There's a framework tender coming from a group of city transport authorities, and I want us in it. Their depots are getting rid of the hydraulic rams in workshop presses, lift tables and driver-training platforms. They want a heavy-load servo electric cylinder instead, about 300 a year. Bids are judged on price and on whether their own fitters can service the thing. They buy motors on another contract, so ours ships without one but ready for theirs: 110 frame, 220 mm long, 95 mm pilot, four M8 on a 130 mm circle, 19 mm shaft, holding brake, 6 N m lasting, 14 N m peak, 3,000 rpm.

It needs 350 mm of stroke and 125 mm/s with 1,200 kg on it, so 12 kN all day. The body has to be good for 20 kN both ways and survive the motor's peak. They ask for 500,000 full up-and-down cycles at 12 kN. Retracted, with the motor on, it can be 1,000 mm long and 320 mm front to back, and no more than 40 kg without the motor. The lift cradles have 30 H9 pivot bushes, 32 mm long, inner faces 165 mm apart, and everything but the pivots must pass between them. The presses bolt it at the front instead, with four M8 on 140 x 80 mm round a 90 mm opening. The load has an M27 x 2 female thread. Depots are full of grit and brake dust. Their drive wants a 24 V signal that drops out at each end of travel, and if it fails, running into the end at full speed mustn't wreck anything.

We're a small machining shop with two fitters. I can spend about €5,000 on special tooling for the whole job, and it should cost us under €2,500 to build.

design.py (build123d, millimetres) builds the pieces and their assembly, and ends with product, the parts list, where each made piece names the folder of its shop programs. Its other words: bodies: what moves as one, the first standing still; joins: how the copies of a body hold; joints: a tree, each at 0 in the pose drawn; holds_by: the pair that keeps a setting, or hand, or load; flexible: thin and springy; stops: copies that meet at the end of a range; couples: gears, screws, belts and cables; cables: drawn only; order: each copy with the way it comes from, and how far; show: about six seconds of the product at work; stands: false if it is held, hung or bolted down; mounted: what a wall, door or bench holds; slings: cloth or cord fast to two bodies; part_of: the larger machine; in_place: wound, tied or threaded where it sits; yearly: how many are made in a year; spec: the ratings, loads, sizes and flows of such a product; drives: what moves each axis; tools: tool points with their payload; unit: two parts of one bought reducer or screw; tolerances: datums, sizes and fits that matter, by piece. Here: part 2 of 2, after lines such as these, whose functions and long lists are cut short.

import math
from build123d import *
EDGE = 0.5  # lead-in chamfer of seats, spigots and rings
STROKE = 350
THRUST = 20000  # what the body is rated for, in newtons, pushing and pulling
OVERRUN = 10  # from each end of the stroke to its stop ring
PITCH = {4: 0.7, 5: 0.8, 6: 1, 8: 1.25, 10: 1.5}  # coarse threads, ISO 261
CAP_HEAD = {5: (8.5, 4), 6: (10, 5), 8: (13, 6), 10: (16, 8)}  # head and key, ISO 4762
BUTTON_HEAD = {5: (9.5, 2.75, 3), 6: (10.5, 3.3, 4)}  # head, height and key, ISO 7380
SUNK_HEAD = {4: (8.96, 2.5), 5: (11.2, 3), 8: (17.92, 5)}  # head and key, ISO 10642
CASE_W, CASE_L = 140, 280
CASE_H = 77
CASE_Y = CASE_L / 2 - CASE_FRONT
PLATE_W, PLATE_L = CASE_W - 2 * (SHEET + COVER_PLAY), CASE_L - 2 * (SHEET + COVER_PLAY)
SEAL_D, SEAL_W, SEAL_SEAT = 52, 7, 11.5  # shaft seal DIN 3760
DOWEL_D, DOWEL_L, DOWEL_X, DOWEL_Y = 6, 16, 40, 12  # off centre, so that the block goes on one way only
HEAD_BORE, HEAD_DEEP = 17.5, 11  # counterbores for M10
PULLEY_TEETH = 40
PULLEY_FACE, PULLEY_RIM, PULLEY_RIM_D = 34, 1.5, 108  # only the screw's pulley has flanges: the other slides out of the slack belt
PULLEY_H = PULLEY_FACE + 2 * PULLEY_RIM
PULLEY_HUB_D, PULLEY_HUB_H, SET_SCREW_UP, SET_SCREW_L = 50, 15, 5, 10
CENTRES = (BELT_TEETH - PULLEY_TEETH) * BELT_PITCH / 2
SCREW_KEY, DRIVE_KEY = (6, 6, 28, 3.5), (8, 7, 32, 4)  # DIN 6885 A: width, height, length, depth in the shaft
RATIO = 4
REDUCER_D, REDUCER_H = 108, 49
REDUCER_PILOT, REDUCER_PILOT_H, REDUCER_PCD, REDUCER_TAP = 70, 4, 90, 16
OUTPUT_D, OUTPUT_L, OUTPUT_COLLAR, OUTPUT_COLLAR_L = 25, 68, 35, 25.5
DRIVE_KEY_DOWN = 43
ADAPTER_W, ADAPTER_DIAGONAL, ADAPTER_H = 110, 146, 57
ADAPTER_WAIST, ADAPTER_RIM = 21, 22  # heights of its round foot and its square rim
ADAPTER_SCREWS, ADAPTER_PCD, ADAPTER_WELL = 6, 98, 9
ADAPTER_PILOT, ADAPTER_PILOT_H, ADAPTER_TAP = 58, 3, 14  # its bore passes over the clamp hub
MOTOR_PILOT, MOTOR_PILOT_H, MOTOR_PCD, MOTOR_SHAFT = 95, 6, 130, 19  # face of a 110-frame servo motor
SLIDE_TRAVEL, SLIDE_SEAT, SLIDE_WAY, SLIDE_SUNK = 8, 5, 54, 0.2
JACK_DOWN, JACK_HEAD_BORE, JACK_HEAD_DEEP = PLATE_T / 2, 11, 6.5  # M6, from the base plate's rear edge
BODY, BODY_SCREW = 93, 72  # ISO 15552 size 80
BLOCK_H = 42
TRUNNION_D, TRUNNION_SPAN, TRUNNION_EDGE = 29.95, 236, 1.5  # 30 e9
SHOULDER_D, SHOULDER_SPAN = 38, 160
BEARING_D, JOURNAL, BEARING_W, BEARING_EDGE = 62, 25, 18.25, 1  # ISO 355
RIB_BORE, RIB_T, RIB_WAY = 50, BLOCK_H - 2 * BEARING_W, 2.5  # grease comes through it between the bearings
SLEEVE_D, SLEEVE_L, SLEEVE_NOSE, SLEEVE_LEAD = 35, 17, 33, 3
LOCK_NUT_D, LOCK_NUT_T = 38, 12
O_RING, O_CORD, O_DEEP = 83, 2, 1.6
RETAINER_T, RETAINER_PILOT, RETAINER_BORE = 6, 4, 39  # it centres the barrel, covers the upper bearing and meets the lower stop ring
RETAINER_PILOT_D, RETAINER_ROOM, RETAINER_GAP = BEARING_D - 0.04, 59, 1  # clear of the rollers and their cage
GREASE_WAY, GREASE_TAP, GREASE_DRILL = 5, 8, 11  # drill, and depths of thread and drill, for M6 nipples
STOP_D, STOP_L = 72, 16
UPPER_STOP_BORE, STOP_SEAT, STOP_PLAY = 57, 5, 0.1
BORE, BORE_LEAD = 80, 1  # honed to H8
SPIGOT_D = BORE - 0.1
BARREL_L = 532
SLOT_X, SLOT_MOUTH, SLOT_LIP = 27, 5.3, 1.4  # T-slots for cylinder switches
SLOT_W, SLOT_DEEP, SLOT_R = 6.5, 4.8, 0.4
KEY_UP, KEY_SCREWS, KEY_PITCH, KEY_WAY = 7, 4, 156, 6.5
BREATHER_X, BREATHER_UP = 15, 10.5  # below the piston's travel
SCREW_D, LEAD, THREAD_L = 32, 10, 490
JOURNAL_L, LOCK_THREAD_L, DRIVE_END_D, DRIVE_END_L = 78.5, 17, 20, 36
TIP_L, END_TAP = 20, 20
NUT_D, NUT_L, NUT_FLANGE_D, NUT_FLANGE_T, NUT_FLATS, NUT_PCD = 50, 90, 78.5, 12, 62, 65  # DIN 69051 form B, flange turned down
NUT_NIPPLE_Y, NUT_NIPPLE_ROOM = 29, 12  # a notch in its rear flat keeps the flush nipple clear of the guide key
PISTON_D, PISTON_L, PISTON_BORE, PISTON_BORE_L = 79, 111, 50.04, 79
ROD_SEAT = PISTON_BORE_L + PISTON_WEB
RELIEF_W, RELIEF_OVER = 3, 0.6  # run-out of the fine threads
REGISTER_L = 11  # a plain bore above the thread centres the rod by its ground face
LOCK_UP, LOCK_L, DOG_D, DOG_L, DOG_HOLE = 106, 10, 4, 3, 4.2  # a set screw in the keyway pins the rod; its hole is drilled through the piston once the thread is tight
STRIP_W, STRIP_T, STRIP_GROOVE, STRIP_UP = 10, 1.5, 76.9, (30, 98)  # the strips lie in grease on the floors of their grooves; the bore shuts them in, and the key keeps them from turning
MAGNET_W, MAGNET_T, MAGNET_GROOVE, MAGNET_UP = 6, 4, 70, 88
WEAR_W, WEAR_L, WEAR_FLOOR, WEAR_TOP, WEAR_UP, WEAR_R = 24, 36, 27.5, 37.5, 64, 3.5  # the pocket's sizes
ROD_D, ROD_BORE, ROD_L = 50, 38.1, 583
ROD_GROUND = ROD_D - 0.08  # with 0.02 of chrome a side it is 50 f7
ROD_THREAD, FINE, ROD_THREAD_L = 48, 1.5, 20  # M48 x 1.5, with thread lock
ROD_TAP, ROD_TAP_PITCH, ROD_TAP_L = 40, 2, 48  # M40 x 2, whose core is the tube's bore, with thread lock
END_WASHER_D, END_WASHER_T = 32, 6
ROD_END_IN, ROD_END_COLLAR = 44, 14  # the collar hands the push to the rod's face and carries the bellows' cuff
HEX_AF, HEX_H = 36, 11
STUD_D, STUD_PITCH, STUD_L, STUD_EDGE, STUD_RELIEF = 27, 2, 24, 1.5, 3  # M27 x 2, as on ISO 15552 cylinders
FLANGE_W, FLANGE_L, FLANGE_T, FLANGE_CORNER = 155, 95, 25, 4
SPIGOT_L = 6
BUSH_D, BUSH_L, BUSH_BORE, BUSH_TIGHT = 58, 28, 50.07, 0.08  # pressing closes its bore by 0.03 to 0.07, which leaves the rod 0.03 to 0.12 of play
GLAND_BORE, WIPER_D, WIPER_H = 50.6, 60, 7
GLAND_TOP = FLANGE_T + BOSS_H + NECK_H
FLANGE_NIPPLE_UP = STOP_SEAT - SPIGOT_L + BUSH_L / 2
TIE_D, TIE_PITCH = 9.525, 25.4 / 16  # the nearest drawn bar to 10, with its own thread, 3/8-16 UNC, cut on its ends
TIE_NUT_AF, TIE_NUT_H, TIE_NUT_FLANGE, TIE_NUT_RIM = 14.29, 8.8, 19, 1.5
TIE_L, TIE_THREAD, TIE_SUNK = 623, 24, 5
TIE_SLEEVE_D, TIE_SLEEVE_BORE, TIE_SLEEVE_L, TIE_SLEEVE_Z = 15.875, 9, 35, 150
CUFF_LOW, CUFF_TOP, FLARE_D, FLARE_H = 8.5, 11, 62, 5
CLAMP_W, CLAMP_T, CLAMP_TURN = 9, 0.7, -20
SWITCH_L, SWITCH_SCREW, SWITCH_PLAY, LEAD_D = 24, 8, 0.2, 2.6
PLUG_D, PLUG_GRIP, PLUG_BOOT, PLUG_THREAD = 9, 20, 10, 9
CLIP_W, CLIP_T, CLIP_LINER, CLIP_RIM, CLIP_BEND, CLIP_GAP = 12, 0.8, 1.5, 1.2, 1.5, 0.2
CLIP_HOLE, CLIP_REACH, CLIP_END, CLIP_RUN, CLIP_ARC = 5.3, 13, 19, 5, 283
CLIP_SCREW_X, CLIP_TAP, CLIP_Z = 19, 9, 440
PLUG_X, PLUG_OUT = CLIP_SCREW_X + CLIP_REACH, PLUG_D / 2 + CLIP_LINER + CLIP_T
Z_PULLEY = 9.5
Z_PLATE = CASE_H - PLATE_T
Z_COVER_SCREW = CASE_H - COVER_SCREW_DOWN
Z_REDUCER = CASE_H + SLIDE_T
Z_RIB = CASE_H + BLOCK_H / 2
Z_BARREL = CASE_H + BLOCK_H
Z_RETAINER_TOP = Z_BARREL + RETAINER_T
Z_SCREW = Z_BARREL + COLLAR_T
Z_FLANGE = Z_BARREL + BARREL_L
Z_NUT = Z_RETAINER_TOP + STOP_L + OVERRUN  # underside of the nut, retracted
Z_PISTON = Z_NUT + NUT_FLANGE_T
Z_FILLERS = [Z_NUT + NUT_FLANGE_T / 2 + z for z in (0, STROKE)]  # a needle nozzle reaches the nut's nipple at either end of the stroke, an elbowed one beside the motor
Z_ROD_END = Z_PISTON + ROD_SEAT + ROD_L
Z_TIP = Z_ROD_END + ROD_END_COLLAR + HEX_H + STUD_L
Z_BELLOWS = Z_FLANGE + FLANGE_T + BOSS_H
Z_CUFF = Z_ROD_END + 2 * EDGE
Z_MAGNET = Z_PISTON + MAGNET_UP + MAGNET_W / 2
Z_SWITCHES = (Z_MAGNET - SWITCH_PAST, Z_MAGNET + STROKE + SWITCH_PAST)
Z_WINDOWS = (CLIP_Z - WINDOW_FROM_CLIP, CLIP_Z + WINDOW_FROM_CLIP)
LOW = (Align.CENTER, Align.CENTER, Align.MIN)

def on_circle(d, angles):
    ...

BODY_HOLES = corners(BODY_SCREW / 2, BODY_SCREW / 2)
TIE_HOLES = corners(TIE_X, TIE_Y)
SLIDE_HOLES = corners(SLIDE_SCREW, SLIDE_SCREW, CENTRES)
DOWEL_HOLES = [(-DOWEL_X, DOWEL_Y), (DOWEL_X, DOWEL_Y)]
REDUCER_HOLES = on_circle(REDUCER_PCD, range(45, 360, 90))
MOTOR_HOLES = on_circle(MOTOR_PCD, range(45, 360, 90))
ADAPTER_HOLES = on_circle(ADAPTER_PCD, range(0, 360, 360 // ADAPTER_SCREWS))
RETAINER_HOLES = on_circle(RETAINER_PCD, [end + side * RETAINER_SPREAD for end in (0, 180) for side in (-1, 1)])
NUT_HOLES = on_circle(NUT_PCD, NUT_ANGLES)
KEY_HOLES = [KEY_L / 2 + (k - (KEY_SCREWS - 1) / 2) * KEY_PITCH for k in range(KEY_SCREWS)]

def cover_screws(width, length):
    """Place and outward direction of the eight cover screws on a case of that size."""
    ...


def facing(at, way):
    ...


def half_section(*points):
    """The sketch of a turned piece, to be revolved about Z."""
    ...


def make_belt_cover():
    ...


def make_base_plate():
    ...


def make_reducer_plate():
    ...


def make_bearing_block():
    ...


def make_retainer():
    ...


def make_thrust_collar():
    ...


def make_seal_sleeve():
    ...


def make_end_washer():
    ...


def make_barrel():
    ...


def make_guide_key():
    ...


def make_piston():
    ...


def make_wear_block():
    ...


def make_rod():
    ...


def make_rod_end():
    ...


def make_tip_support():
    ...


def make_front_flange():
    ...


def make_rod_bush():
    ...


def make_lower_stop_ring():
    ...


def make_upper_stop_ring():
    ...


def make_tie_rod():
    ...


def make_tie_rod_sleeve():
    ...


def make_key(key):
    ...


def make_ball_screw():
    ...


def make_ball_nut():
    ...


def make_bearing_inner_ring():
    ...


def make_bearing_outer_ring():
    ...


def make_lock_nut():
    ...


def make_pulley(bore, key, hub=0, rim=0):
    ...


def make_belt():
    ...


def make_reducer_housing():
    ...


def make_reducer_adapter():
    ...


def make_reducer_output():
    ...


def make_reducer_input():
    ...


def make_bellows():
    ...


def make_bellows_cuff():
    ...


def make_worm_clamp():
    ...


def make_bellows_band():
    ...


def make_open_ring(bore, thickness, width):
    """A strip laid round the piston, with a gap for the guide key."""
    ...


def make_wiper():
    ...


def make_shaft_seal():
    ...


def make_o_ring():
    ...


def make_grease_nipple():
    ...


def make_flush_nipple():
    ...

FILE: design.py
def make_breather():
    with BuildPart() as breather:
        revolve(half_section((4, -6), (8, -6, 0.6), (8, 4), (9, 4), (9, 6, 1), (0, 6), (0, 3), (4, 3)), Axis.Z)
        with BuildSketch():
            RegularPolygon(5.5, 6, major_radius=False)
            Circle(3, mode=Mode.SUBTRACT)
        extrude(amount=4)
    return breather.part


def make_limit_switch():
    with BuildPart() as switch:  # y = 0 is the barrel's face
        with BuildSketch():
            Rectangle(SLOT_MOUTH - SWITCH_PLAY, SLOT_LIP + 1, align=(Align.CENTER, Align.MAX))
            with Locations((0, -SLOT_LIP)):
                RectangleRounded(SLOT_W - SWITCH_PLAY, SLOT_DEEP - SLOT_LIP - SWITCH_PLAY, SLOT_R, align=(Align.CENTER, Align.MAX))
        extrude(amount=SWITCH_L / 2, both=True)
        with Locations(facing((0, 0, -SWITCH_SCREW), (0, 1, 0))):  # its screw jacks it against the slot's lips
            Hole(3 / 2)
    return switch.part


def make_switch_plug():
    end, tip = PLUG_GRIP / 2, PLUG_GRIP / 2 + PLUG_THREAD
    with BuildPart() as plug:  # IEC 61076-2-104, M8, three pins
        revolve(half_section((0, -end - PLUG_BOOT), (PLUG_D / 2, -end - PLUG_BOOT), (PLUG_D, -end), (PLUG_D, end, 0.3), (8, end), (8, tip, EDGE), (5.8, tip), (5.8, tip - 7), (0, tip - 7)), Axis.Z)
        with Locations(*[(x, y, tip - 7) for x, y in on_circle(3.4, (0, 90, 180))]):
            Cylinder(0.5, 6, align=LOW)
    return plug.part


def make_clip_band():
    loop, bend, leg = PLUG_OUT - CLIP_T / 2, CLIP_BEND + CLIP_T / 2, 1.5 * CLIP_T + CLIP_GAP  # to the middle of the band
    fall = math.degrees(math.asin((PLUG_OUT - leg - bend) / (loop + bend)))
    x = (loop + bend) * math.cos(math.radians(fall))
    with BuildPart() as band:
        with BuildLine(Plane.XZ) as path:
            Line((CLIP_END, CLIP_T / 2), (0, CLIP_T / 2))
            CenterArc((0, PLUG_OUT), loop, -90, -270 - fall)
            CenterArc((x, leg + bend), bend, 180 - fall, 90 + fall)
            Line((x, leg), (CLIP_END, leg))
        with BuildSketch(Plane((CLIP_END, 0, CLIP_T / 2), x_dir=(0, 1, 0), z_dir=(-1, 0, 0))):
            Rectangle(CLIP_W, CLIP_T)
        sweep(path=path.line)
        with Locations((CLIP_REACH, 0)):
            Hole(CLIP_HOLE / 2)
        fillet(band.edges().filter_by(Axis.Z).group_by(Axis.X)[-1], 0.4 * CLIP_W)
    return band.part


def make_clip_liner():
    with BuildPart() as liner:
        with BuildSketch(Plane.YZ) as channel:  # it grips the band's edges
            with Locations((0, CLIP_LINER / 2)):
                Rectangle(CLIP_W + 2 * CLIP_RIM, CLIP_LINER + 2 * CLIP_T)
            with Locations((0, CLIP_T / 2)):
                Rectangle(CLIP_W + 0.1, CLIP_T + 0.1, mode=Mode.SUBTRACT)
            Rectangle(CLIP_W - 4, 2 * CLIP_T, mode=Mode.SUBTRACT)
        extrude(amount=CLIP_RUN)
        revolve(channel.sketch, Axis((0, 0, PLUG_OUT), (0, 1, 0)), CLIP_ARC)
        split(bisect_by=Plane.XY)  # the screw presses its lips flat
    return liner.part


# Fasteners: the origin lies on the face that bears on the work, or on the outer end of sunk, set and lock screws


def hex_socket(z, key, depth):
    with BuildSketch(Plane.XY.offset(z - depth)) as socket:
        RegularPolygon(key / 2, 6, major_radius=False)
    return socket.sketch


def make_cap_screw(d, length):
    head, key = CAP_HEAD[d]
    with BuildPart() as screw:
        revolve(half_section((0, -length), (d, -length, 0.6), (d, 0), (head, 0), (head, d, d / 10), (0, d)), Axis.Z)
        extrude(hex_socket(d, key, 0.55 * d), d, mode=Mode.SUBTRACT)
    return screw.part


def make_button_screw(d, length):
    head, height, key = BUTTON_HEAD[d]
    with BuildPart() as screw:
        with BuildSketch(Plane.XZ):
            with BuildLine():
                Polyline((0.22 * head, height), (0, height), (0, -length), (d / 2 - 0.5, -length), (d / 2, 0.5 - length), (d / 2, 0), (head / 2, 0), (head / 2, 0.15 * height))
                RadiusArc((head / 2, 0.15 * height), (0.22 * head, height), -0.55 * head)
            make_face()
        revolve(axis=Axis.Z)
        extrude(hex_socket(height, key, 0.6 * height), height, mode=Mode.SUBTRACT)
    return screw.part


def make_sunk_screw(d, length):
    head, key = SUNK_HEAD[d]
    with BuildPart() as screw:
        revolve(half_section((0, -length), (d, -length, d / 10), (d, (d - head) / 2), (head, 0), (0, 0)), Axis.Z)
        extrude(hex_socket(0, key, 0.4 * d), d, mode=Mode.SUBTRACT)
    return screw.part


def make_set_screw(d, length):
    with BuildPart() as screw:
        revolve(half_section((0, -length), (d, -length, 0.6), (d, 0), (0, 0)), Axis.Z)
        extrude(hex_socket(0, d / 2, 0.6 * d), d, mode=Mode.SUBTRACT)
    return screw.part


def make_lock_screw():
    with BuildPart() as screw:  # ISO 4028, dog point
        revolve(half_section((0, -LOCK_L), (DOG_D, -LOCK_L, 0.3), (DOG_D, DOG_L - LOCK_L), (6, DOG_L - LOCK_L, 0.6), (6, 0), (0, 0)), Axis.Z)
        extrude(hex_socket(0, 3, 3.5), 6, mode=Mode.SUBTRACT)
    return screw.part


def make_flange_nut():
    flats, height = TIE_NUT_AF, TIE_NUT_H
    with BuildPart() as nut:
        with BuildSketch():
            RegularPolygon(flats / 2, 6, major_radius=False)
        extrude(amount=height)
        revolve(half_section((TIE_D, 0), (1.16 * flats, 0), (1.16 * flats, height - 0.05 * flats), (flats, height), (TIE_D, height)), Axis.Z, mode=Mode.INTERSECT)
        revolve(half_section((TIE_D, 0), (TIE_NUT_FLANGE, 0), (TIE_NUT_FLANGE, TIE_NUT_RIM), (TIE_D, 2 * TIE_NUT_RIM)), Axis.Z)
    return nut.part


def make_washer(bore, d, thickness):
    with BuildPart() as washer:
        Cylinder(d / 2, thickness, align=LOW)
        Hole(bore / 2)
    return washer.part


def make_spring_washer():
    with BuildPart() as washer:
        add(make_washer(*SPRING_WASHER))
        Box(SPRING_WASHER[1], 0.8, SPRING_WASHER[2], align=(Align.MIN, Align.CENTER, Align.MIN), mode=Mode.SUBTRACT)
    return washer.part


def make_dowel():
    with BuildPart() as dowel:
        revolve(half_section((0, 0), (DOWEL_D, 0, 0.6), (DOWEL_D, DOWEL_L, 0.6), (0, DOWEL_L)), Axis.Z)
    return dowel.part


UP, DOWN, FRONT, REAR = (0, 0, 1), (0, 0, -1), (0, -1, 0), (0, 1, 0)
WASHER_8 = (8.4, 16, 1.6)  # ISO 7089
SPRING_WASHER = (8.1, 14.8, 2)  # DIN 127 B, pressed flat
DRIVE_TURN = 360 / PULLEY_TEETH / 2  # the drive pulley's grooves meet the belt's teeth
DRIVE_X, DRIVE_Y = [(x, y, 0) for x, y in on_circle(2, (DRIVE_TURN, DRIVE_TURN + 90))]
Z_SET_SCREW = Z_PULLEY + PULLEY_H + SET_SCREW_UP
Z_SCREW_TIP = Z_SCREW + THREAD_L + TIP_L
Z_BUSH = Z_FLANGE - SPIGOT_L + STOP_SEAT
Y_LOCK = ROD_GROUND / 2 + LOCK_L - DOG_L

if __name__ == "__main__":
    reducer = Location((0, CENTRES, Z_REDUCER))
    drive = Location((0, CENTRES, 0), (0, 0, DRIVE_TURN))
    inner_ring, outer_ring, o_ring, nipple = make_bearing_inner_ring(), make_bearing_outer_ring(), make_o_ring(), make_grease_nipple()
    end_washer, tie_rod, tie_sleeve, switch, plug = make_end_washer(), make_tie_rod(), make_tie_rod_sleeve(), make_limit_switch(), make_switch_plug()
    strip, dowel, spring_washer = make_open_ring(STRIP_GROOVE, STRIP_T, STRIP_W - 0.3), make_dowel(), make_spring_washer()
    foot_screw, flange_screw, nut_screw, adapter_screw = make_cap_screw(10, 70), make_cap_screw(10, 35), make_cap_screw(8, 30), make_cap_screw(5, 45)
    retainer_screw, filler_screw = make_sunk_screw(4, 12), make_button_screw(6, 6)
    cover_screw, clip_screw, key_screw, sunk_screw, set_screw = make_button_screw(5, 10), make_button_screw(5, 8), make_sunk_screw(5, 12), make_sunk_screw(8, 20), make_set_screw(6, SET_SCREW_L)
    tie_nut, slide_washer = make_flange_nut(), make_washer(*WASHER_8)
    switches, switch_screw = [Location((-SLOT_X, BODY / 2, Z_SWITCHES[0])), Location((SLOT_X, BODY / 2, Z_SWITCHES[1]), (0, 180, 0))], make_set_screw(3, 5)
    clips, clip_band, clip_liner = [Plane((side * PLUG_X, BODY / 2, CLIP_Z), x_dir=(-side, 0, 0), z_dir=REAR).location for side in (-1, 1)], make_clip_band(), make_clip_liner()
    bearings = [facing((0, 0, Z_RIB + way[2] * RIB_T / 2), way) for way in (DOWN, UP)]
    assembly = Compound(children=[
        Location((0, 0, Z_PLATE)) * make_base_plate(),  # Base plate-1
        Location() * make_belt_cover(),  # Belt cover-1
        *[facing((*at, Z_COVER_SCREW), way) * cover_screw for at, way in cover_screws(CASE_W, CASE_L)],  # Cover screw
        Location((0, 0, CASE_H - SEAL_SEAT)) * make_shaft_seal(),  # Shaft seal-1
        Location((0, 0, CASE_H)) * make_bearing_block(),  # Bearing block-1
        *[Location((x, y, CASE_H - DOWEL_L / 2)) * dowel for x, y in DOWEL_HOLES],  # Dowel
        *[place * outer_ring for place in bearings],  # Bearing outer ring
        *[place * inner_ring for place in bearings],  # Bearing inner ring
        Location((0, 0, Z_BARREL)) * make_retainer(),  # Bearing retainer-1
        *[Location((x, y, Z_RETAINER_TOP)) * retainer_screw for x, y in RETAINER_HOLES],  # Retainer screw
        Location((0, 0, Z_NUT - STOP_L)) * make_lower_stop_ring(),  # Lower stop ring-1
        facing((0, -BODY / 2, Z_RIB), FRONT) * nipple,  # Grease nipple-1
        facing((0, FLANGE_L / 2, Z_FLANGE + FLANGE_NIPPLE_UP), REAR) * nipple,  # Grease nipple-2
        *[Location((0, 0, z)) * o_ring for z in (Z_BARREL - O_DEEP / 2, Z_FLANGE + O_DEEP / 2)],  # O-ring
        Location((0, 0, Z_SCREW)) * make_ball_screw(),  # Ball screw-1
        Location((0, 0, Z_BARREL)) * make_thrust_collar(),  # Thrust collar-1
        Location((0, 0, CASE_H - SLEEVE_L)) * make_seal_sleeve(),  # Seal sleeve-1
        Location((0, 0, CASE_H - SLEEVE_L - LOCK_NUT_T)) * make_lock_nut(),  # Lock nut-1
        Location((DRIVE_END_D / 2 - SCREW_KEY[3], 0, Z_SCREW - JOURNAL_L - DRIVE_END_L / 2), (0, 90, 0)) * make_key(SCREW_KEY),  # Screw key-1
        Location((0, 0, Z_PULLEY)) * make_pulley(DRIVE_END_D, SCREW_KEY, rim=PULLEY_RIM),  # Screw pulley-1
        facing((0, 0, Z_PULLEY), DOWN) * end_washer,  # End washer-1
        Location((0, 0, Z_SCREW_TIP)) * end_washer,  # End washer-2
        facing((0, 0, Z_PULLEY - END_WASHER_T), DOWN) * sunk_screw,  # End screw-1
        Location((0, 0, Z_SCREW_TIP + END_WASHER_T)) * sunk_screw,  # End screw-2
        Location((0, 0, Z_SCREW + THREAD_L)) * make_tip_support(),  # Tip support-1
        Location((0, 0, Z_NUT)) * make_ball_nut(),  # Ball nut-1
        facing((0, NUT_NIPPLE_Y, Z_FILLERS[0]), REAR) * make_flush_nipple(),  # Flush nipple-1
        Location((0, 0, Z_PISTON)) * make_piston(),  # Piston-1
        *[facing((x, y, Z_NUT), DOWN) * nut_screw for x, y in NUT_HOLES],  # Piston screw
        *[Location((0, 0, Z_PISTON + z + STRIP_W / 2)) * strip for z in STRIP_UP],  # Guide strip
        Location((0, 0, Z_MAGNET)) * make_open_ring(MAGNET_GROOVE + 0.1, MAGNET_T, MAGNET_W - 0.1),  # Magnet strip-1
        Location((0, WEAR_FLOOR, Z_PISTON + WEAR_UP), (-90, 0, 0)) * make_wear_block(),  # Wear block-1
        Location((0, 0, Z_PISTON + ROD_SEAT)) * make_rod(),  # Rod-1
        facing((0, Y_LOCK, Z_PISTON + LOCK_UP), REAR) * make_lock_screw(),  # Rod lock screw-1
        Location((0, 0, Z_ROD_END)) * make_rod_end(),  # Rod end-1
        Location((0, 0, Z_BARREL)) * make_barrel(),  # Barrel-1
        Location((0, 0, Z_BARREL + KEY_UP)) * make_guide_key(),  # Guide key-1
        *[facing((0, BODY / 2, Z_BARREL + KEY_UP + z), REAR) * key_screw for z in KEY_HOLES],  # Guide screw
        facing((BREATHER_X, BODY / 2, Z_BARREL + BREATHER_UP), REAR) * make_breather(),  # Breather-1
        *[facing((0, BODY / 2, z), REAR) * filler_screw for z in Z_FILLERS],  # Filler screw
        *[facing((x, y, Z_PLATE + HEAD_DEEP), DOWN) * foot_screw for x, y in BODY_HOLES],  # Foot screw
        Location((0, 0, Z_FLANGE)) * make_front_flange(),  # Front flange-1
        *[Location((x, y, Z_FLANGE + FLANGE_T - HEAD_DEEP)) * flange_screw for x, y in BODY_HOLES],  # Flange screw
        Location((0, 0, Z_BUSH)) * make_rod_bush(),  # Rod bush-1
        Location((0, 0, Z_FLANGE + GLAND_TOP - WIPER_H)) * make_wiper(),  # Wiper-1
        facing((0, 0, Z_BUSH), DOWN) * make_upper_stop_ring(),  # Upper stop ring-1
        *[Location((x, y, Z_FLANGE + FLANGE_T - TIE_SUNK - TIE_L)) * tie_rod for x, y in TIE_HOLES],  # Tie rod
        *[Location((x, y, TIE_SLEEVE_Z)) * tie_sleeve for x, y in TIE_HOLES],  # Tie rod sleeve
        *[facing((x, y, Z_PLATE), DOWN) * tie_nut for x, y in TIE_HOLES],  # Tie rod nut
        Location((0, 0, Z_BELLOWS)) * make_bellows(),  # Bellows-1
        Location((0, 0, Z_CUFF)) * make_bellows_cuff(),  # Bellows cuff-1
        Location((0, 0, Z_CUFF + CUFF_TOP / 2), (0, 0, CLAMP_TURN)) * make_worm_clamp(),  # Worm clamp-1
        Location((0, 0, Z_BELLOWS + CUFF_LOW / 2)) * make_bellows_band(),  # Bellows band-1
        Location((0, CENTRES, CASE_H)) * make_reducer_plate(),  # Reducer plate-1
        *[Location((x, y, Z_REDUCER)) * slide_washer for x, y in SLIDE_HOLES],  # Tension washer
        *[Location((x, y, Z_REDUCER + WASHER_8[2])) * spring_washer for x, y in SLIDE_HOLES],  # Spring washer
        *[Location((x, y, Z_REDUCER + WASHER_8[2] + SPRING_WASHER[2])) * nut_screw for x, y in SLIDE_HOLES],  # Tension screw
        *[facing((x, CENTRES + y, CASE_H + SLIDE_SUNK), DOWN) * sunk_screw for x, y in REDUCER_HOLES],  # Reducer screw
        facing((0, CASE_Y + PLATE_L / 2 - JACK_HEAD_DEEP, CASE_H - JACK_DOWN), REAR) * make_cap_screw(6, 25),  # Jack screw-1
        reducer * make_reducer_housing(),  # Reducer housing-1
        reducer * Location((0, 0, REDUCER_H)) * make_reducer_adapter(),  # Reducer adapter-1
        *[reducer * Location((x, y, REDUCER_H + ADAPTER_H - ADAPTER_RIM)) * adapter_screw for x, y in ADAPTER_HOLES],  # Adapter screw
        reducer * make_reducer_input(),  # Reducer input-1
        drive * Location((0, 0, Z_REDUCER)) * make_reducer_output(),  # Reducer output-1
        drive * Location((OUTPUT_D / 2 - DRIVE_KEY[3], 0, Z_REDUCER - DRIVE_KEY_DOWN), (0, 90, 0)) * make_key(DRIVE_KEY),  # Drive key-1
        drive * Location((0, 0, Z_PULLEY)) * make_pulley(OUTPUT_D, DRIVE_KEY, hub=PULLEY_HUB_H),  # Drive pulley-1
        drive * facing((OUTPUT_D / 2 + DRIVE_KEY[1] - DRIVE_KEY[3] + SET_SCREW_L, 0, Z_SET_SCREW), (1, 0, 0)) * set_screw,  # Set screw-1
        drive * facing((0, OUTPUT_D / 2 + SET_SCREW_L, Z_SET_SCREW), REAR) * set_screw,  # Set screw-2
        Location((0, 0, Z_PULLEY + PULLEY_H / 2)) * make_belt(),  # Timing belt-1
        *[place * switch for place in switches],  # Limit switch
        *[place * facing((0, 5 - SLOT_DEEP, -SWITCH_SCREW), REAR) * switch_screw for place in switches],  # Switch screw
        *[facing((x, BODY / 2 + PLUG_OUT, CLIP_Z), way) * plug for x, way in ((-PLUG_X, UP), (PLUG_X, DOWN))],  # Switch plug
        *[place * clip_band for place in clips],  # Clip band
        *[place * clip_liner for place in clips],  # Clip liner
        *[facing((x, BODY / 2 + 2 * CLIP_T + CLIP_GAP, CLIP_Z), REAR) * clip_screw for x in (-CLIP_SCREW_X, CLIP_SCREW_X)],  # Clip screw
    ])


def copies(name, count):
    return [f"{name}-{k + 1}" for k in range(count)]


def made(name, material, finish, **more):
    return {name: {"folder": name.lower().replace(" ", "_"), "material": material, "finish": finish, **more}}


def thread(male, d, pitch, z0, z1, at=(0, 0)):
    return {"male": male, "d": d, "pitch": pitch, "from": [*at, z0], "to": [*at, z1]}


def put(names, way, travel):
    return {"put": names if isinstance(names, list) else [names], "from": list(way), "travel": travel}


def switch_lead(side, start, way):
    """From a switch along its slot, then out through the slot's mouth and into its plug."""
    x, slot, boot = side * SLOT_X, BODY / 2 - SLOT_DEEP / 2, CLIP_Z - way * (PLUG_GRIP / 2 + PLUG_BOOT)
    return {"d": LEAD_D, "finish": "black rubber", "through": [
        ["frame", [x, slot, start], [0, 0, way]], ["frame", [x, slot, boot - way * 50], [0, 0, way]],
        ["frame", [x, BODY / 2 + LEAD_D, boot - way * 27], [0, 0.28, 0.96 * way]],
        ["frame", [side * PLUG_X, BODY / 2 + PLUG_OUT, boot], [0, 0, way]]]}


BALL_SCREW = "ball screw and nut 32 x 10, C7, 47.1 kN, thread 490 long, ends and nut flange machined to order"
BEARING = "taper roller bearing 31305, 25 x 62 x 18.25, steep angle, 40.5 kN, Y 0.72"
REDUCER = "planetary reducer, size 110, 4 to 1, 110 N m, shaft 25 x 68, clamp hub 19"
ADAPTER = "motor adapter for that size of gearhead, 110-frame servo face"
BELLOWS = "sewn round bellows, coated fabric, 76 across, cuffs 50 and 68, opens to 530"
CLIP = "P-clip 9 mm, band 12 wide, rubber-lined steel, M5"
SILVER, BLACK = "#d4d6d8 anodised aluminium", "blackened steel"

product = {
    "name": "Heavy-load servo electric cylinder, bare axis with reducer",
    "yearly": 300,
    "pieces": {
        **made("Base plate", "aluminium 6061-T6", SILVER),
        **made("Belt cover", "steel DC01", "#bfc3c3 paint"),
        **made("Reducer plate", "aluminium 6061-T6", SILVER),
        **made("Bearing block", "steel C45", BLACK),
        **made("Bearing retainer", "steel C45", BLACK),
        **made("Thrust collar", "steel C45", "bright steel"),
        **made("Seal sleeve", "steel C45", "bright steel"),
        **made("End washer", "steel C45", BLACK),
        **made("Barrel", "aluminium 6063-T6", SILVER),
        **made("Guide key", "steel C45", "bright steel"),
        **made("Piston", "aluminium 7075-T6", "aluminium", threads=[thread(False, ROD_THREAD, FINE, ROD_SEAT + RELIEF_W, PISTON_L - REGISTER_L)]),
        **made("Wear block", "phosphor bronze", "bronze"),
        **made("Rod", "steel C45", "chrome", threads=[thread(True, ROD_THREAD, FINE, 0, ROD_THREAD_L), thread(False, ROD_TAP, ROD_TAP_PITCH, ROD_L - ROD_TAP_L, ROD_L)]),
        **made("Rod end", "steel C45", BLACK, threads=[thread(True, ROD_TAP, ROD_TAP_PITCH, -ROD_END_IN, -RELIEF_W),
                                                        thread(True, STUD_D, STUD_PITCH, ROD_END_COLLAR + HEX_H + STUD_RELIEF, ROD_END_COLLAR + HEX_H + STUD_L)]),
        **made("Tip support", "acetal (POM)", "white plastic"),
        **made("Front flange", "aluminium 6061-T6", SILVER, threads=[thread(False, TIE_D, TIE_PITCH, 0, FLANGE_T, at) for at in TIE_HOLES]),
        **made("Rod bush", "phosphor bronze", "bronze"),
        **made("Lower stop ring", "TPU", "#d9a441 plastic"),
        **made("Upper stop ring", "TPU", "#d9a441 plastic"),
        **made("Tie rod", "stainless steel 304", "stainless steel", threads=[thread(True, TIE_D, TIE_PITCH, z, z + TIE_THREAD) for z in (0, TIE_L - TIE_THREAD)]),
        **made("Tie rod sleeve", "TPE", "#1432c8 plastic"),
        "Ball screw": {"bought": BALL_SCREW, "material": "bearing steel", "finish": "bright steel", "grams": 3220, "threads": [
            thread(True, SCREW_D, LEAD, 0, THREAD_L), thread(True, JOURNAL, FINE, -JOURNAL_L, LOCK_THREAD_L - JOURNAL_L),
            thread(False, 8, PITCH[8], -JOURNAL_L - DRIVE_END_L, END_TAP - 2 * PITCH[8] - JOURNAL_L - DRIVE_END_L), thread(False, 8, PITCH[8], THREAD_L + TIP_L - END_TAP + 2 * PITCH[8], THREAD_L + TIP_L)]},
        "Ball nut": {"bought": BALL_SCREW, "material": "bearing steel", "finish": "grey steel", "grams": 930, "threads": [
            thread(False, SCREW_D, LEAD, 1, NUT_L - 1), {"male": False, "d": 6, "pitch": 1, "from": [0, NUT_NIPPLE_Y, NUT_FLANGE_T / 2], "to": [0, NUT_NIPPLE_Y - GREASE_TAP, NUT_FLANGE_T / 2]}]},
        "Bearing outer ring": {"bought": BEARING, "material": "bearing steel", "finish": "bright steel", "grams": 95},
        "Bearing inner ring": {"bought": BEARING, "material": "bearing steel", "finish": "bright steel", "grams": 165},
        "Lock nut": {"bought": "precision slotted bearing nut M25x1.5, 38 x 12, with locking pins", "material": "steel", "finish": BLACK, "grams": 57, "threads": [thread(False, JOURNAL, FINE, 0, LOCK_NUT_T)]},
        "Reducer housing": {"bought": REDUCER, "material": "steel", "finish": "#8f8c84 steel", "grams": 2700, "threads": [
            *[thread(False, 8, PITCH[8], 0, REDUCER_TAP - 2 * PITCH[8], at) for at in REDUCER_HOLES],
            *[thread(False, 5, PITCH[5], REDUCER_H, REDUCER_H - ADAPTER_TAP + 2 * PITCH[5], at) for at in ADAPTER_HOLES]]},
        "Reducer adapter": {"bought": ADAPTER, "material": "aluminium", "finish": "#17191d paint", "inside": "aluminium", "grams": 820,
                            "threads": [thread(False, 8, PITCH[8], ADAPTER_H - ADAPTER_RIM, ADAPTER_H, at) for at in MOTOR_HOLES]},
        "Reducer input": {"bought": REDUCER, "material": "steel", "finish": BLACK, "grams": 400},
        "Reducer output": {"bought": REDUCER, "material": "steel", "finish": "bright steel", "grams": 1300},
        "Screw pulley": {"bought": "timing pulley HTD 8M, 40 teeth, 30 mm belt, bore 20, keyway, two flanges", "material": "aluminium 7075", "finish": "aluminium", "grams": 730},
        "Drive pulley": {"bought": "timing pulley HTD 8M, 40 teeth, 30 mm belt, bore 25, keyway, hub, no flanges", "material": "aluminium 7075", "finish": "aluminium", "grams": 780, "threads": [
            {"male": False, "d": 6, "pitch": 1, "from": [x * OUTPUT_D / 2, y * OUTPUT_D / 2, PULLEY_H + SET_SCREW_UP], "to": [x * PULLEY_HUB_D / 2, y * PULLEY_HUB_D / 2, PULLEY_H + SET_SCREW_UP]} for x, y in ((1, 0), (0, 1))]},
        "Timing belt": {"bought": "timing belt HTD 8M, 8 mm pitch, 30 wide, endless, 600 long, 75 teeth", "material": "rubber", "finish": "black rubber", "grams": 86, "flexible": True},
        "Screw key": {"bought": "parallel key DIN6885 A 6 x 6 x 28, steel C45", "material": "steel C45", "finish": "bright steel", "grams": 7.5},
        "Drive key": {"bought": "parallel key DIN6885 A 8 x 7 x 32, steel C45", "material": "steel C45", "finish": "bright steel", "grams": 13},
        "Shaft seal": {"bought": "rotary shaft seal 35 x 52 x 7, type A, nbr", "material": "rubber NBR", "finish": "black rubber", "grams": 18},
        "Wiper": {"bought": "rod wiper 50 x 60 x 7, polyurethane in a steel case", "material": "TPU", "finish": "blue plastic", "grams": 18},
        "O-ring": {"bought": f"ORING {O_RING}x{O_CORD}", "material": "rubber NBR"},
        "Guide strip": {"bought": "piston guide strip 9.7 x 1.5, PA6 with MoS2, cut to length", "material": "PA6", "finish": "dark grey plastic", "grams": 4, "flexible": True},
        # Its material is magnet powder in a rubber binder
        "Magnet strip": {"bought": "flexible bonded neodymium magnet strip 6 x 4, self-adhesive, cut to length", "material": "rubber", "finish": "dark grey plastic", "grams": 28},
        "Bellows": {"bought": BELLOWS, "material": "fabric", "finish": "#23252a rubber", "grams": 105, "flexible": True},
        # The cuff is sewn to the bellows, and stands as a piece of its own because it travels with the rod
        "Bellows cuff": {"bought": BELLOWS, "material": "fabric", "finish": "#23252a rubber", "grams": 5, "flexible": True},
        "Worm clamp": {"bought": "worm drive hose clamp DIN 3017, 40 to 60, band 9", "material": "stainless steel 304", "finish": "stainless steel", "grams": 14},
        "Bellows band": {"bought": "cable tie 4.8 x 300, nylon, 220 N", "material": "PA6", "finish": "black plastic", "grams": 2, "flexible": True},
        "Grease nipple": {"bought": "grease nipple M6, DIN 71412 A, straight", "material": "brass", "finish": "brass", "grams": 3, "threads": [thread(True, 6, 1, -5.5, 0)]},
        "Flush nipple": {"bought": "funnel-type grease nipple M6, DIN 3405 A", "material": "zinc steel", "finish": "zinc steel", "grams": 2, "threads": [thread(True, 6, 1, -6, 0)]},
        "Breather": {"bought": "sintered bronze breather plug M8x1", "material": "brass", "finish": "brass", "grams": 5, "threads": [thread(True, 8, 1, -6, 0)]},
        "Limit switch": {"bought": "magnetic cylinder switch for T-slots, PNP, normally closed, 10 to 30 V, 100 mA, IP67", "material": "PA6", "finish": "black plastic", "grams": 4,
                         "threads": [{"male": False, "d": 3, "pitch": 0.5, "from": [0, 0, -SWITCH_SCREW], "to": [0, SWITCH_PLAY - SLOT_DEEP, -SWITCH_SCREW]}]},
        "Switch screw": {"bought": "ISO4026 M3x5", "finish": BLACK},
        "Switch plug": {"bought": "cable plug M8 A, 3 pins, moulded on the switch's lead, 60 V, 3 A", "material": "PA6", "finish": "black plastic", "grams": 5},
        "Clip band": {"bought": CLIP, "material": "zinc steel", "finish": "zinc steel", "grams": 5.2},
        "Clip liner": {"bought": CLIP, "material": "rubber", "finish": "black rubber", "grams": 1, "flexible": True},
        "Dowel": {"bought": f"ISO2338 {DOWEL_D}x{DOWEL_L}"},
        # Screws, set screws, tie rods and nuts are set with medium thread lock; the tension, jack, switch and filler screws, which are undone in service, go in dry.
        "Foot screw": {"bought": "ISO4762 M10x70", "finish": BLACK},
        "Flange screw": {"bought": "ISO4762 M10x35", "finish": BLACK},
        "Piston screw": {"bought": "ISO4762 M8x30", "finish": BLACK},
        "Tension screw": {"bought": "ISO4762 M8x30", "finish": BLACK},  # bought with its two washers captive on it
        "Jack screw": {"bought": "ISO4762 M6x25", "finish": BLACK},
        "Adapter screw": {"bought": "ISO4762 M5x45", "finish": BLACK},
        "Retainer screw": {"bought": "ISO10642 M4x12", "finish": BLACK},
        "Reducer screw": {"bought": "ISO10642 M8x20", "finish": BLACK},
        "End screw": {"bought": "ISO10642 M8x20", "finish": BLACK},
        "Guide screw": {"bought": "ISO10642 M5x12", "finish": BLACK},
        "Cover screw": {"bought": "ISO7380 M5x10", "finish": BLACK},
        "Clip screw": {"bought": "ISO7380 M5x8", "finish": BLACK},
        "Filler screw": {"bought": "ISO7380 M6x6", "finish": BLACK},
        "Set screw": {"bought": f"ISO4026 M6x{SET_SCREW_L}", "finish": BLACK},
        "Rod lock screw": {"bought": f"dog point set screw ISO 4028 M6 x {LOCK_L}", "material": "steel", "finish": BLACK, "grams": 1.5, "threads": [thread(True, 6, 1, DOG_L - LOCK_L, 0)]},
        "Tie rod nut": {"bought": "hexagon flange nut 3/8-16 UNC, 9/16 across flats", "material": "zinc steel", "finish": "zinc steel", "grams": 8, "threads": [thread(False, TIE_D, TIE_PITCH, 0, TIE_NUT_H)]},
        "Tension washer": {"bought": "ISO7089 M8"},
        "Spring washer": {"bought": "spring lock washer M8, DIN 127 B, 8.1 x 14.8 x 2", "material": "spring steel", "finish": "zinc steel", "grams": 1.6},
    },
    "bodies": {
        "frame": ["Base plate-1"],
        "rod": ["Ball nut-1", "Flush nipple-1", "Piston-1", *copies("Piston screw", 6), "Lower stop ring-1", *copies("Guide strip", 2), "Magnet strip-1", "Wear block-1",
                "Rod-1", "Rod lock screw-1", "Rod end-1", "Bellows cuff-1", "Worm clamp-1"],
        "screw": ["Ball screw-1", *copies("Bearing inner ring", 2), "Thrust collar-1", "Seal sleeve-1", "Lock nut-1", "Screw key-1", "Screw pulley-1",
                  *copies("End washer", 2), *copies("End screw", 2), "Tip support-1"],
        "reducer output": ["Reducer output-1", "Drive key-1", "Drive pulley-1", *copies("Set screw", 2)],
        "reducer input": ["Reducer input-1"],
    },

    "joins": [
        *[[dowel, "Bearing block-1", "press"] for dowel in copies("Dowel", 2)],
        ["Shaft seal-1", "Base plate-1", "press"],
        *[["Lower stop ring-1", screw, "press"] for screw in copies("Piston screw", 6)],
        ["Lower stop ring-1", "Ball nut-1", "glue"],
        ["Upper stop ring-1", "Front flange-1", "snap"],
        *[[cone, "Ball screw-1", "press"] for cone in copies("Bearing inner ring", 2)],
        ["Rod bush-1", "Front flange-1", "press"],
        ["Wiper-1", "Front flange-1", "press"],
        ["Tip support-1", "Ball screw-1", "press"],
        *[[sleeve, rod, "press"] for sleeve, rod in zip(copies("Tie rod sleeve", 4), copies("Tie rod", 4))],
        *[[piece, "Piston-1", "glue"] for piece in ("Magnet strip-1", "Wear block-1")],  # so they stay put while the barrel goes over them
        *[[liner, plug, "clamp"] for liner, plug in zip(copies("Clip liner", 2), copies("Switch plug", 2))],
        ["Bellows-1", "Front flange-1", "press"],  # pushed over the neck, where the cable tie clamps it
        ["Bellows band-1", "Bellows-1", "tie"],
        ["Worm clamp-1", "Bellows cuff-1", "clamp"],
        ["Bellows cuff-1", "Rod end-1", "press"],  # pushed over the collar, where the worm clamp clamps it
    ],
    "joints": [
        {"name": "stroke", "type": "slide", "on": "frame", "moves": "rod", "at": [0, 0, Z_FLANGE], "axis": UP, "range": [-OVERRUN, STROKE + OVERRUN],
         "holds_by": ["Wiper-1", "Rod-1"]},  # the drag of wiper, seal and reducer holds the bare rod only; a load needs the customer's brake
        {"name": "screw", "type": "hinge", "on": "frame", "moves": "screw", "at": [0, 0, Z_RIB], "axis": UP},
        {"name": "reducer output", "type": "hinge", "on": "frame", "moves": "reducer output", "at": [0, CENTRES, Z_REDUCER], "axis": UP},
        {"name": "reducer input", "type": "hinge", "on": "frame", "moves": "reducer input", "at": [0, CENTRES, Z_REDUCER + REDUCER_H], "axis": UP},
    ],
    "stops": [
        {"joint": "stroke", "at": -OVERRUN, "between": ["Lower stop ring-1", "Bearing retainer-1"]},
        {"joint": "stroke", "at": STROKE + OVERRUN, "between": ["Piston-1", "Upper stop ring-1"]},
    ],
    "couples": [
        {"follows": "screw", "drive": "stroke", "ratio": -360 / LEAD, "between": ["Ball screw-1", "Ball nut-1"], "unit": True},
        {"follows": "reducer output", "drive": "screw", "between": ["Drive pulley-1", "Screw pulley-1"], "belt": "Timing belt-1"},
        {"follows": "reducer input", "drive": "reducer output", "ratio": RATIO, "between": ["Reducer input-1", "Reducer output-1"], "unit": True},
    ],
    "drives": [],  # sold without a motor; the ball screw runs back, so the customer's motor needs a holding brake
    "tools": [{"on": "Rod end-1", "at": [0, 0, Z_TIP], "payload_kg": 1200}],  # lifted without pause by the customer's 6 N m motor
    "slings": [["Bellows-1", "frame", "rod"]],  # it unfolds with the rod, breathes through its seams and never goes taut
    # The only rail is 24 V DC, 0.2 A, fused in the host's servo drive, through the two M8 plugs (pin 1 plus, pin 3 return, pin 4 signal).
    # Each normally closed limit switch has a three-core lead to its plug, and opens one travel-inhibit input of that drive; the lower one also homes it.
    # Motor, brake, encoder, their cables and the stop button are the customer's: 1.8 kW, 6 N m and 3000 rpm give 12.8 kN and 125 mm/s.
    # The drive is limited to 14 N m, which is the peak of 30 kN, and brakes with that torque on a limit switch; the motor's earth wire earths the body.
    "cables": [switch_lead(-1, Z_SWITCHES[0] + SWITCH_L / 2, 1), switch_lead(1, Z_SWITCHES[1] - SWITCH_L / 2, -1)],
    "order": [
        {"put": ["Base plate-1"]},
        put("Shaft seal-1", UP, 12),
        {"group": "spindle", "steps": [
            {"put": ["Ball screw-1", "Ball nut-1"]},
            put("Flush nipple-1", REAR, 10),
            put("Piston-1", UP, 480),
            put(copies("Piston screw", 6), DOWN, 35),
            put("Lower stop ring-1", DOWN, 150),
            put("Tip support-1", UP, 25),
            put("End washer-2", UP, 5),
            put("End screw-2", UP, 25),
            put("Rod-1", UP, 400),
            put("Rod lock screw-1", REAR, 20),
            {"put": copies("Guide strip", 2), "in_place": "wound"},
            {"put": ["Magnet strip-1"], "in_place": "wound"},
            put("Wear block-1", REAR, 20),
            put("Thrust collar-1", DOWN, 120)]},
        {"group": "block", "steps": [
            {"put": ["Bearing block-1"]},
            put(copies("Dowel", 2), DOWN, 12),
            put("Grease nipple-1", FRONT, 10),
            put(["Bearing outer ring-2", "Bearing inner ring-2"], UP, 25),
            put("Bearing retainer-1", UP, 10),
            put(copies("Retainer screw", len(RETAINER_HOLES)), UP, 15),
            put("O-ring-1", UP, 15),
            put("@spindle", UP, 135),
            put(["Bearing outer ring-1", "Bearing inner ring-1"], DOWN, 95)]},
        put("@block", UP, 80),
        put("Seal sleeve-1", DOWN, 75),
        put("Lock nut-1", DOWN, 55),  # turned up until the screw's drag shows the preload, then locked by its pins
        {"group": "barrel", "steps": [
            {"put": ["Barrel-1"]},
            put("Guide key-1", DOWN, 510),  # slid along its groove, with the barrel lying on its rear face
            put(copies("Guide screw", KEY_SCREWS), REAR, 15),
            put(copies("Filler screw", 2), REAR, 10),
            put("Breather-1", REAR, 10)]},
        put("@barrel", UP, 730),
        put(copies("Foot screw", 4), DOWN, 130),
        {"group": "head", "steps": [
            {"put": ["Front flange-1"]},
            put("Rod bush-1", DOWN, 45),
            put("Upper stop ring-1", DOWN, 20),
            put("Wiper-1", UP, 15),
            put("O-ring-2", DOWN, 25),
            put("Grease nipple-2", REAR, 10),
            put(copies("Tie rod", 4), DOWN, 45),
            put(copies("Tie rod sleeve", 4), DOWN, 145)]},
        put("@head", UP, 800),
        put(copies("Flange screw", 4), UP, 50),
        put(copies("Tie rod nut", 4), DOWN, 20),
        {"group": "reducer", "steps": [
            {"put": ["Reducer housing-1", "Reducer input-1", "Reducer output-1"]},
            put("Reducer plate-1", DOWN, 75),
            put(copies("Reducer screw", 4), DOWN, 25),
            put("Drive key-1", DRIVE_X, 15)]},
        put("@reducer", UP, 70),
        *[step for k in range(1, 5) for step in (
            {"group": f"clamp {k}", "steps": [{"put": [f"Tension screw-{k}"]}, put(f"Spring washer-{k}", DOWN, 35), put(f"Tension washer-{k}", DOWN, 35)]},
            put(f"@clamp {k}", UP, 80))],
        put("Screw key-1", (1, 0, 0), 15),
        put("Screw pulley-1", DOWN, 45),
        put("End washer-1", DOWN, 5),
        put("End screw-1", DOWN, 25),
        {"put": ["Timing belt-1"], "in_place": "wound"},  # hooked over the flanged pulley while the reducer's shaft is still bare
        put("Drive pulley-1", DOWN, 60),  # with the reducer slid in, it goes up through the belt's loop
        put("Set screw-1", DRIVE_X, 15),
        put("Set screw-2", DRIVE_Y, 15),
        put("Jack screw-1", REAR, 35),  # drawn up until a span rings at 220 Hz, which is 550 N; then the four tension screws are tightened from above
        put("Reducer adapter-1", UP, 45),
        put(copies("Adapter screw", ADAPTER_SCREWS), UP, 70),
        put("Belt cover-1", DOWN, 80),
        *[put(copies("Cover screw", 8)[2 * k:2 * k + 2], way, 15) for k, way in enumerate((FRONT, REAR, (-1, 0, 0), (1, 0, 0)))],
        put("Rod end-1", UP, ROD_END_IN + 5),
        put(["Bellows-1", "Bellows cuff-1"], UP, 200),
        {"put": ["Bellows band-1"], "in_place": "tied"},
        put("Worm clamp-1", UP, 52),
        *[{"put": [switch], "path": [[0, 0, window - z], [0, 10, 0]]} for switch, window, z in zip(copies("Limit switch", 2), Z_WINDOWS, Z_SWITCHES)],
        put(copies("Switch screw", 2), REAR, 8),
        *[step for k, way in ((1, UP), (2, DOWN)) for step in (  # each plug already hangs on its switch's lead
            {"group": f"plug {k}", "steps": [{"put": [f"Switch plug-{k}"]}, put([f"Clip band-{k}", f"Clip liner-{k}"], way, 30)]},
            put(f"@plug {k}", REAR, 10))],
        put(copies("Clip screw", 2), REAR, 12),
    ],
    "show": [{"move": {"stroke": STROKE}, "seconds": 2.8}, {"move": {"stroke": STROKE}, "seconds": 0.4}, {"move": {"stroke": 0}, "seconds": 2.8}],
    "stands": False,  # it stands on its belt case in store, but works hung on its trunnions
    "mounted": ["Bearing block-1"],
    "part_of": "press, lift or motion platform, which brings the servo motor",
    "tolerances": {
        "Bearing block": {"general": "ISO 2768-mK", "features": [
            *[{"at": [BEARING_D / 2, 0, z], "size": "H6", "position": 0.03, "ra": 0.8} for z in (BEARING_W / 2, BLOCK_H - BEARING_W / 2)],
            *[{"at": [side * (SHOULDER_SPAN + TRUNNION_SPAN) / 4, 0, (BLOCK_H + TRUNNION_D) / 2], "size": [-0.04, 0.01], "position": 0.1, "ra": 1.6} for side in (-1, 1)]]},
        "Bearing retainer": {"general": "ISO 2768-mK", "features": [{"at": [RETAINER_PILOT_D / 2, 0, -RETAINER_PILOT / 2], "size": "h8"}, {"at": [SPIGOT_D / 2, 0, RETAINER_T / 2], "size": "h8"}]},
        "Barrel": {"general": "ISO 2768-mK", "features": [{"at": [BORE / 2, 0, BARREL_L / 2], "size": "H8", "ra": 0.4}]},
        "Piston": {"general": "ISO 2768-mK", "features": [
            {"at": [PISTON_BORE / 2, 0, PISTON_BORE_L / 2], "size": "H8"}, {"at": [ROD_D / 2, 0, PISTON_L - REGISTER_L / 2], "size": "H7", "position": 0.05},
            *[{"at": [STRIP_GROOVE / 2, 0, z + STRIP_W / 2], "size": "h8"} for z in STRIP_UP]]},
        "Rod": {"general": "ISO 2768-mK", "features": [{"at": [ROD_GROUND / 2, 0, ROD_L / 2], "size": "js6", "ra": 0.2}]},  # as ground, before its chrome
        "Front flange": {"general": "ISO 2768-mK", "features": [
            {"at": [BUSH_D / 2, 0, FLANGE_NIPPLE_UP], "size": "H7", "position": 0.05}, {"at": [SPIGOT_D / 2, 0, -SPIGOT_L / 3], "size": "h9"},
            {"at": [WIPER_D / 2, 0, GLAND_TOP - WIPER_H / 2], "size": "H8"}]},
        "Rod bush": {"general": "ISO 2768-mK", "features": [
            {"at": [(BUSH_D + BUSH_TIGHT) / 2, 0, BUSH_L / 8], "size": "js7"}, {"at": [BUSH_BORE / 2, 0, BUSH_L / 8], "size": "H7", "position": 0.03, "ra": 0.8}]},
        "Seal sleeve": {"general": "ISO 2768-mK", "features": [{"at": [SLEEVE_D / 2, 0, SLEEVE_L / 2], "size": "h9", "ra": 0.4}]},
    },
    "spec": {
        "size": [TRUNNION_SPAN, CASE_L, Z_TIP],
        "grams": 33000,
        "volts": 24,
        "loads": [{"on": "Rod end-1", "newtons": THRUST, "way": way, "at": [0, 0, Z_TIP]} for way in (DOWN, UP)],
        "work": [{"drive": "reducer input", "by": "motor", "out": "stroke", "travel": STROKE, "newtons": 12000, "rated": 6000}],  # with the customer's 6 N m motor
        "mates": [["Rod end-1", f"M{STUD_D}x{STUD_PITCH}"], ["Reducer adapter-1", f"PCD {MOTOR_PCD}"]],
    },
}
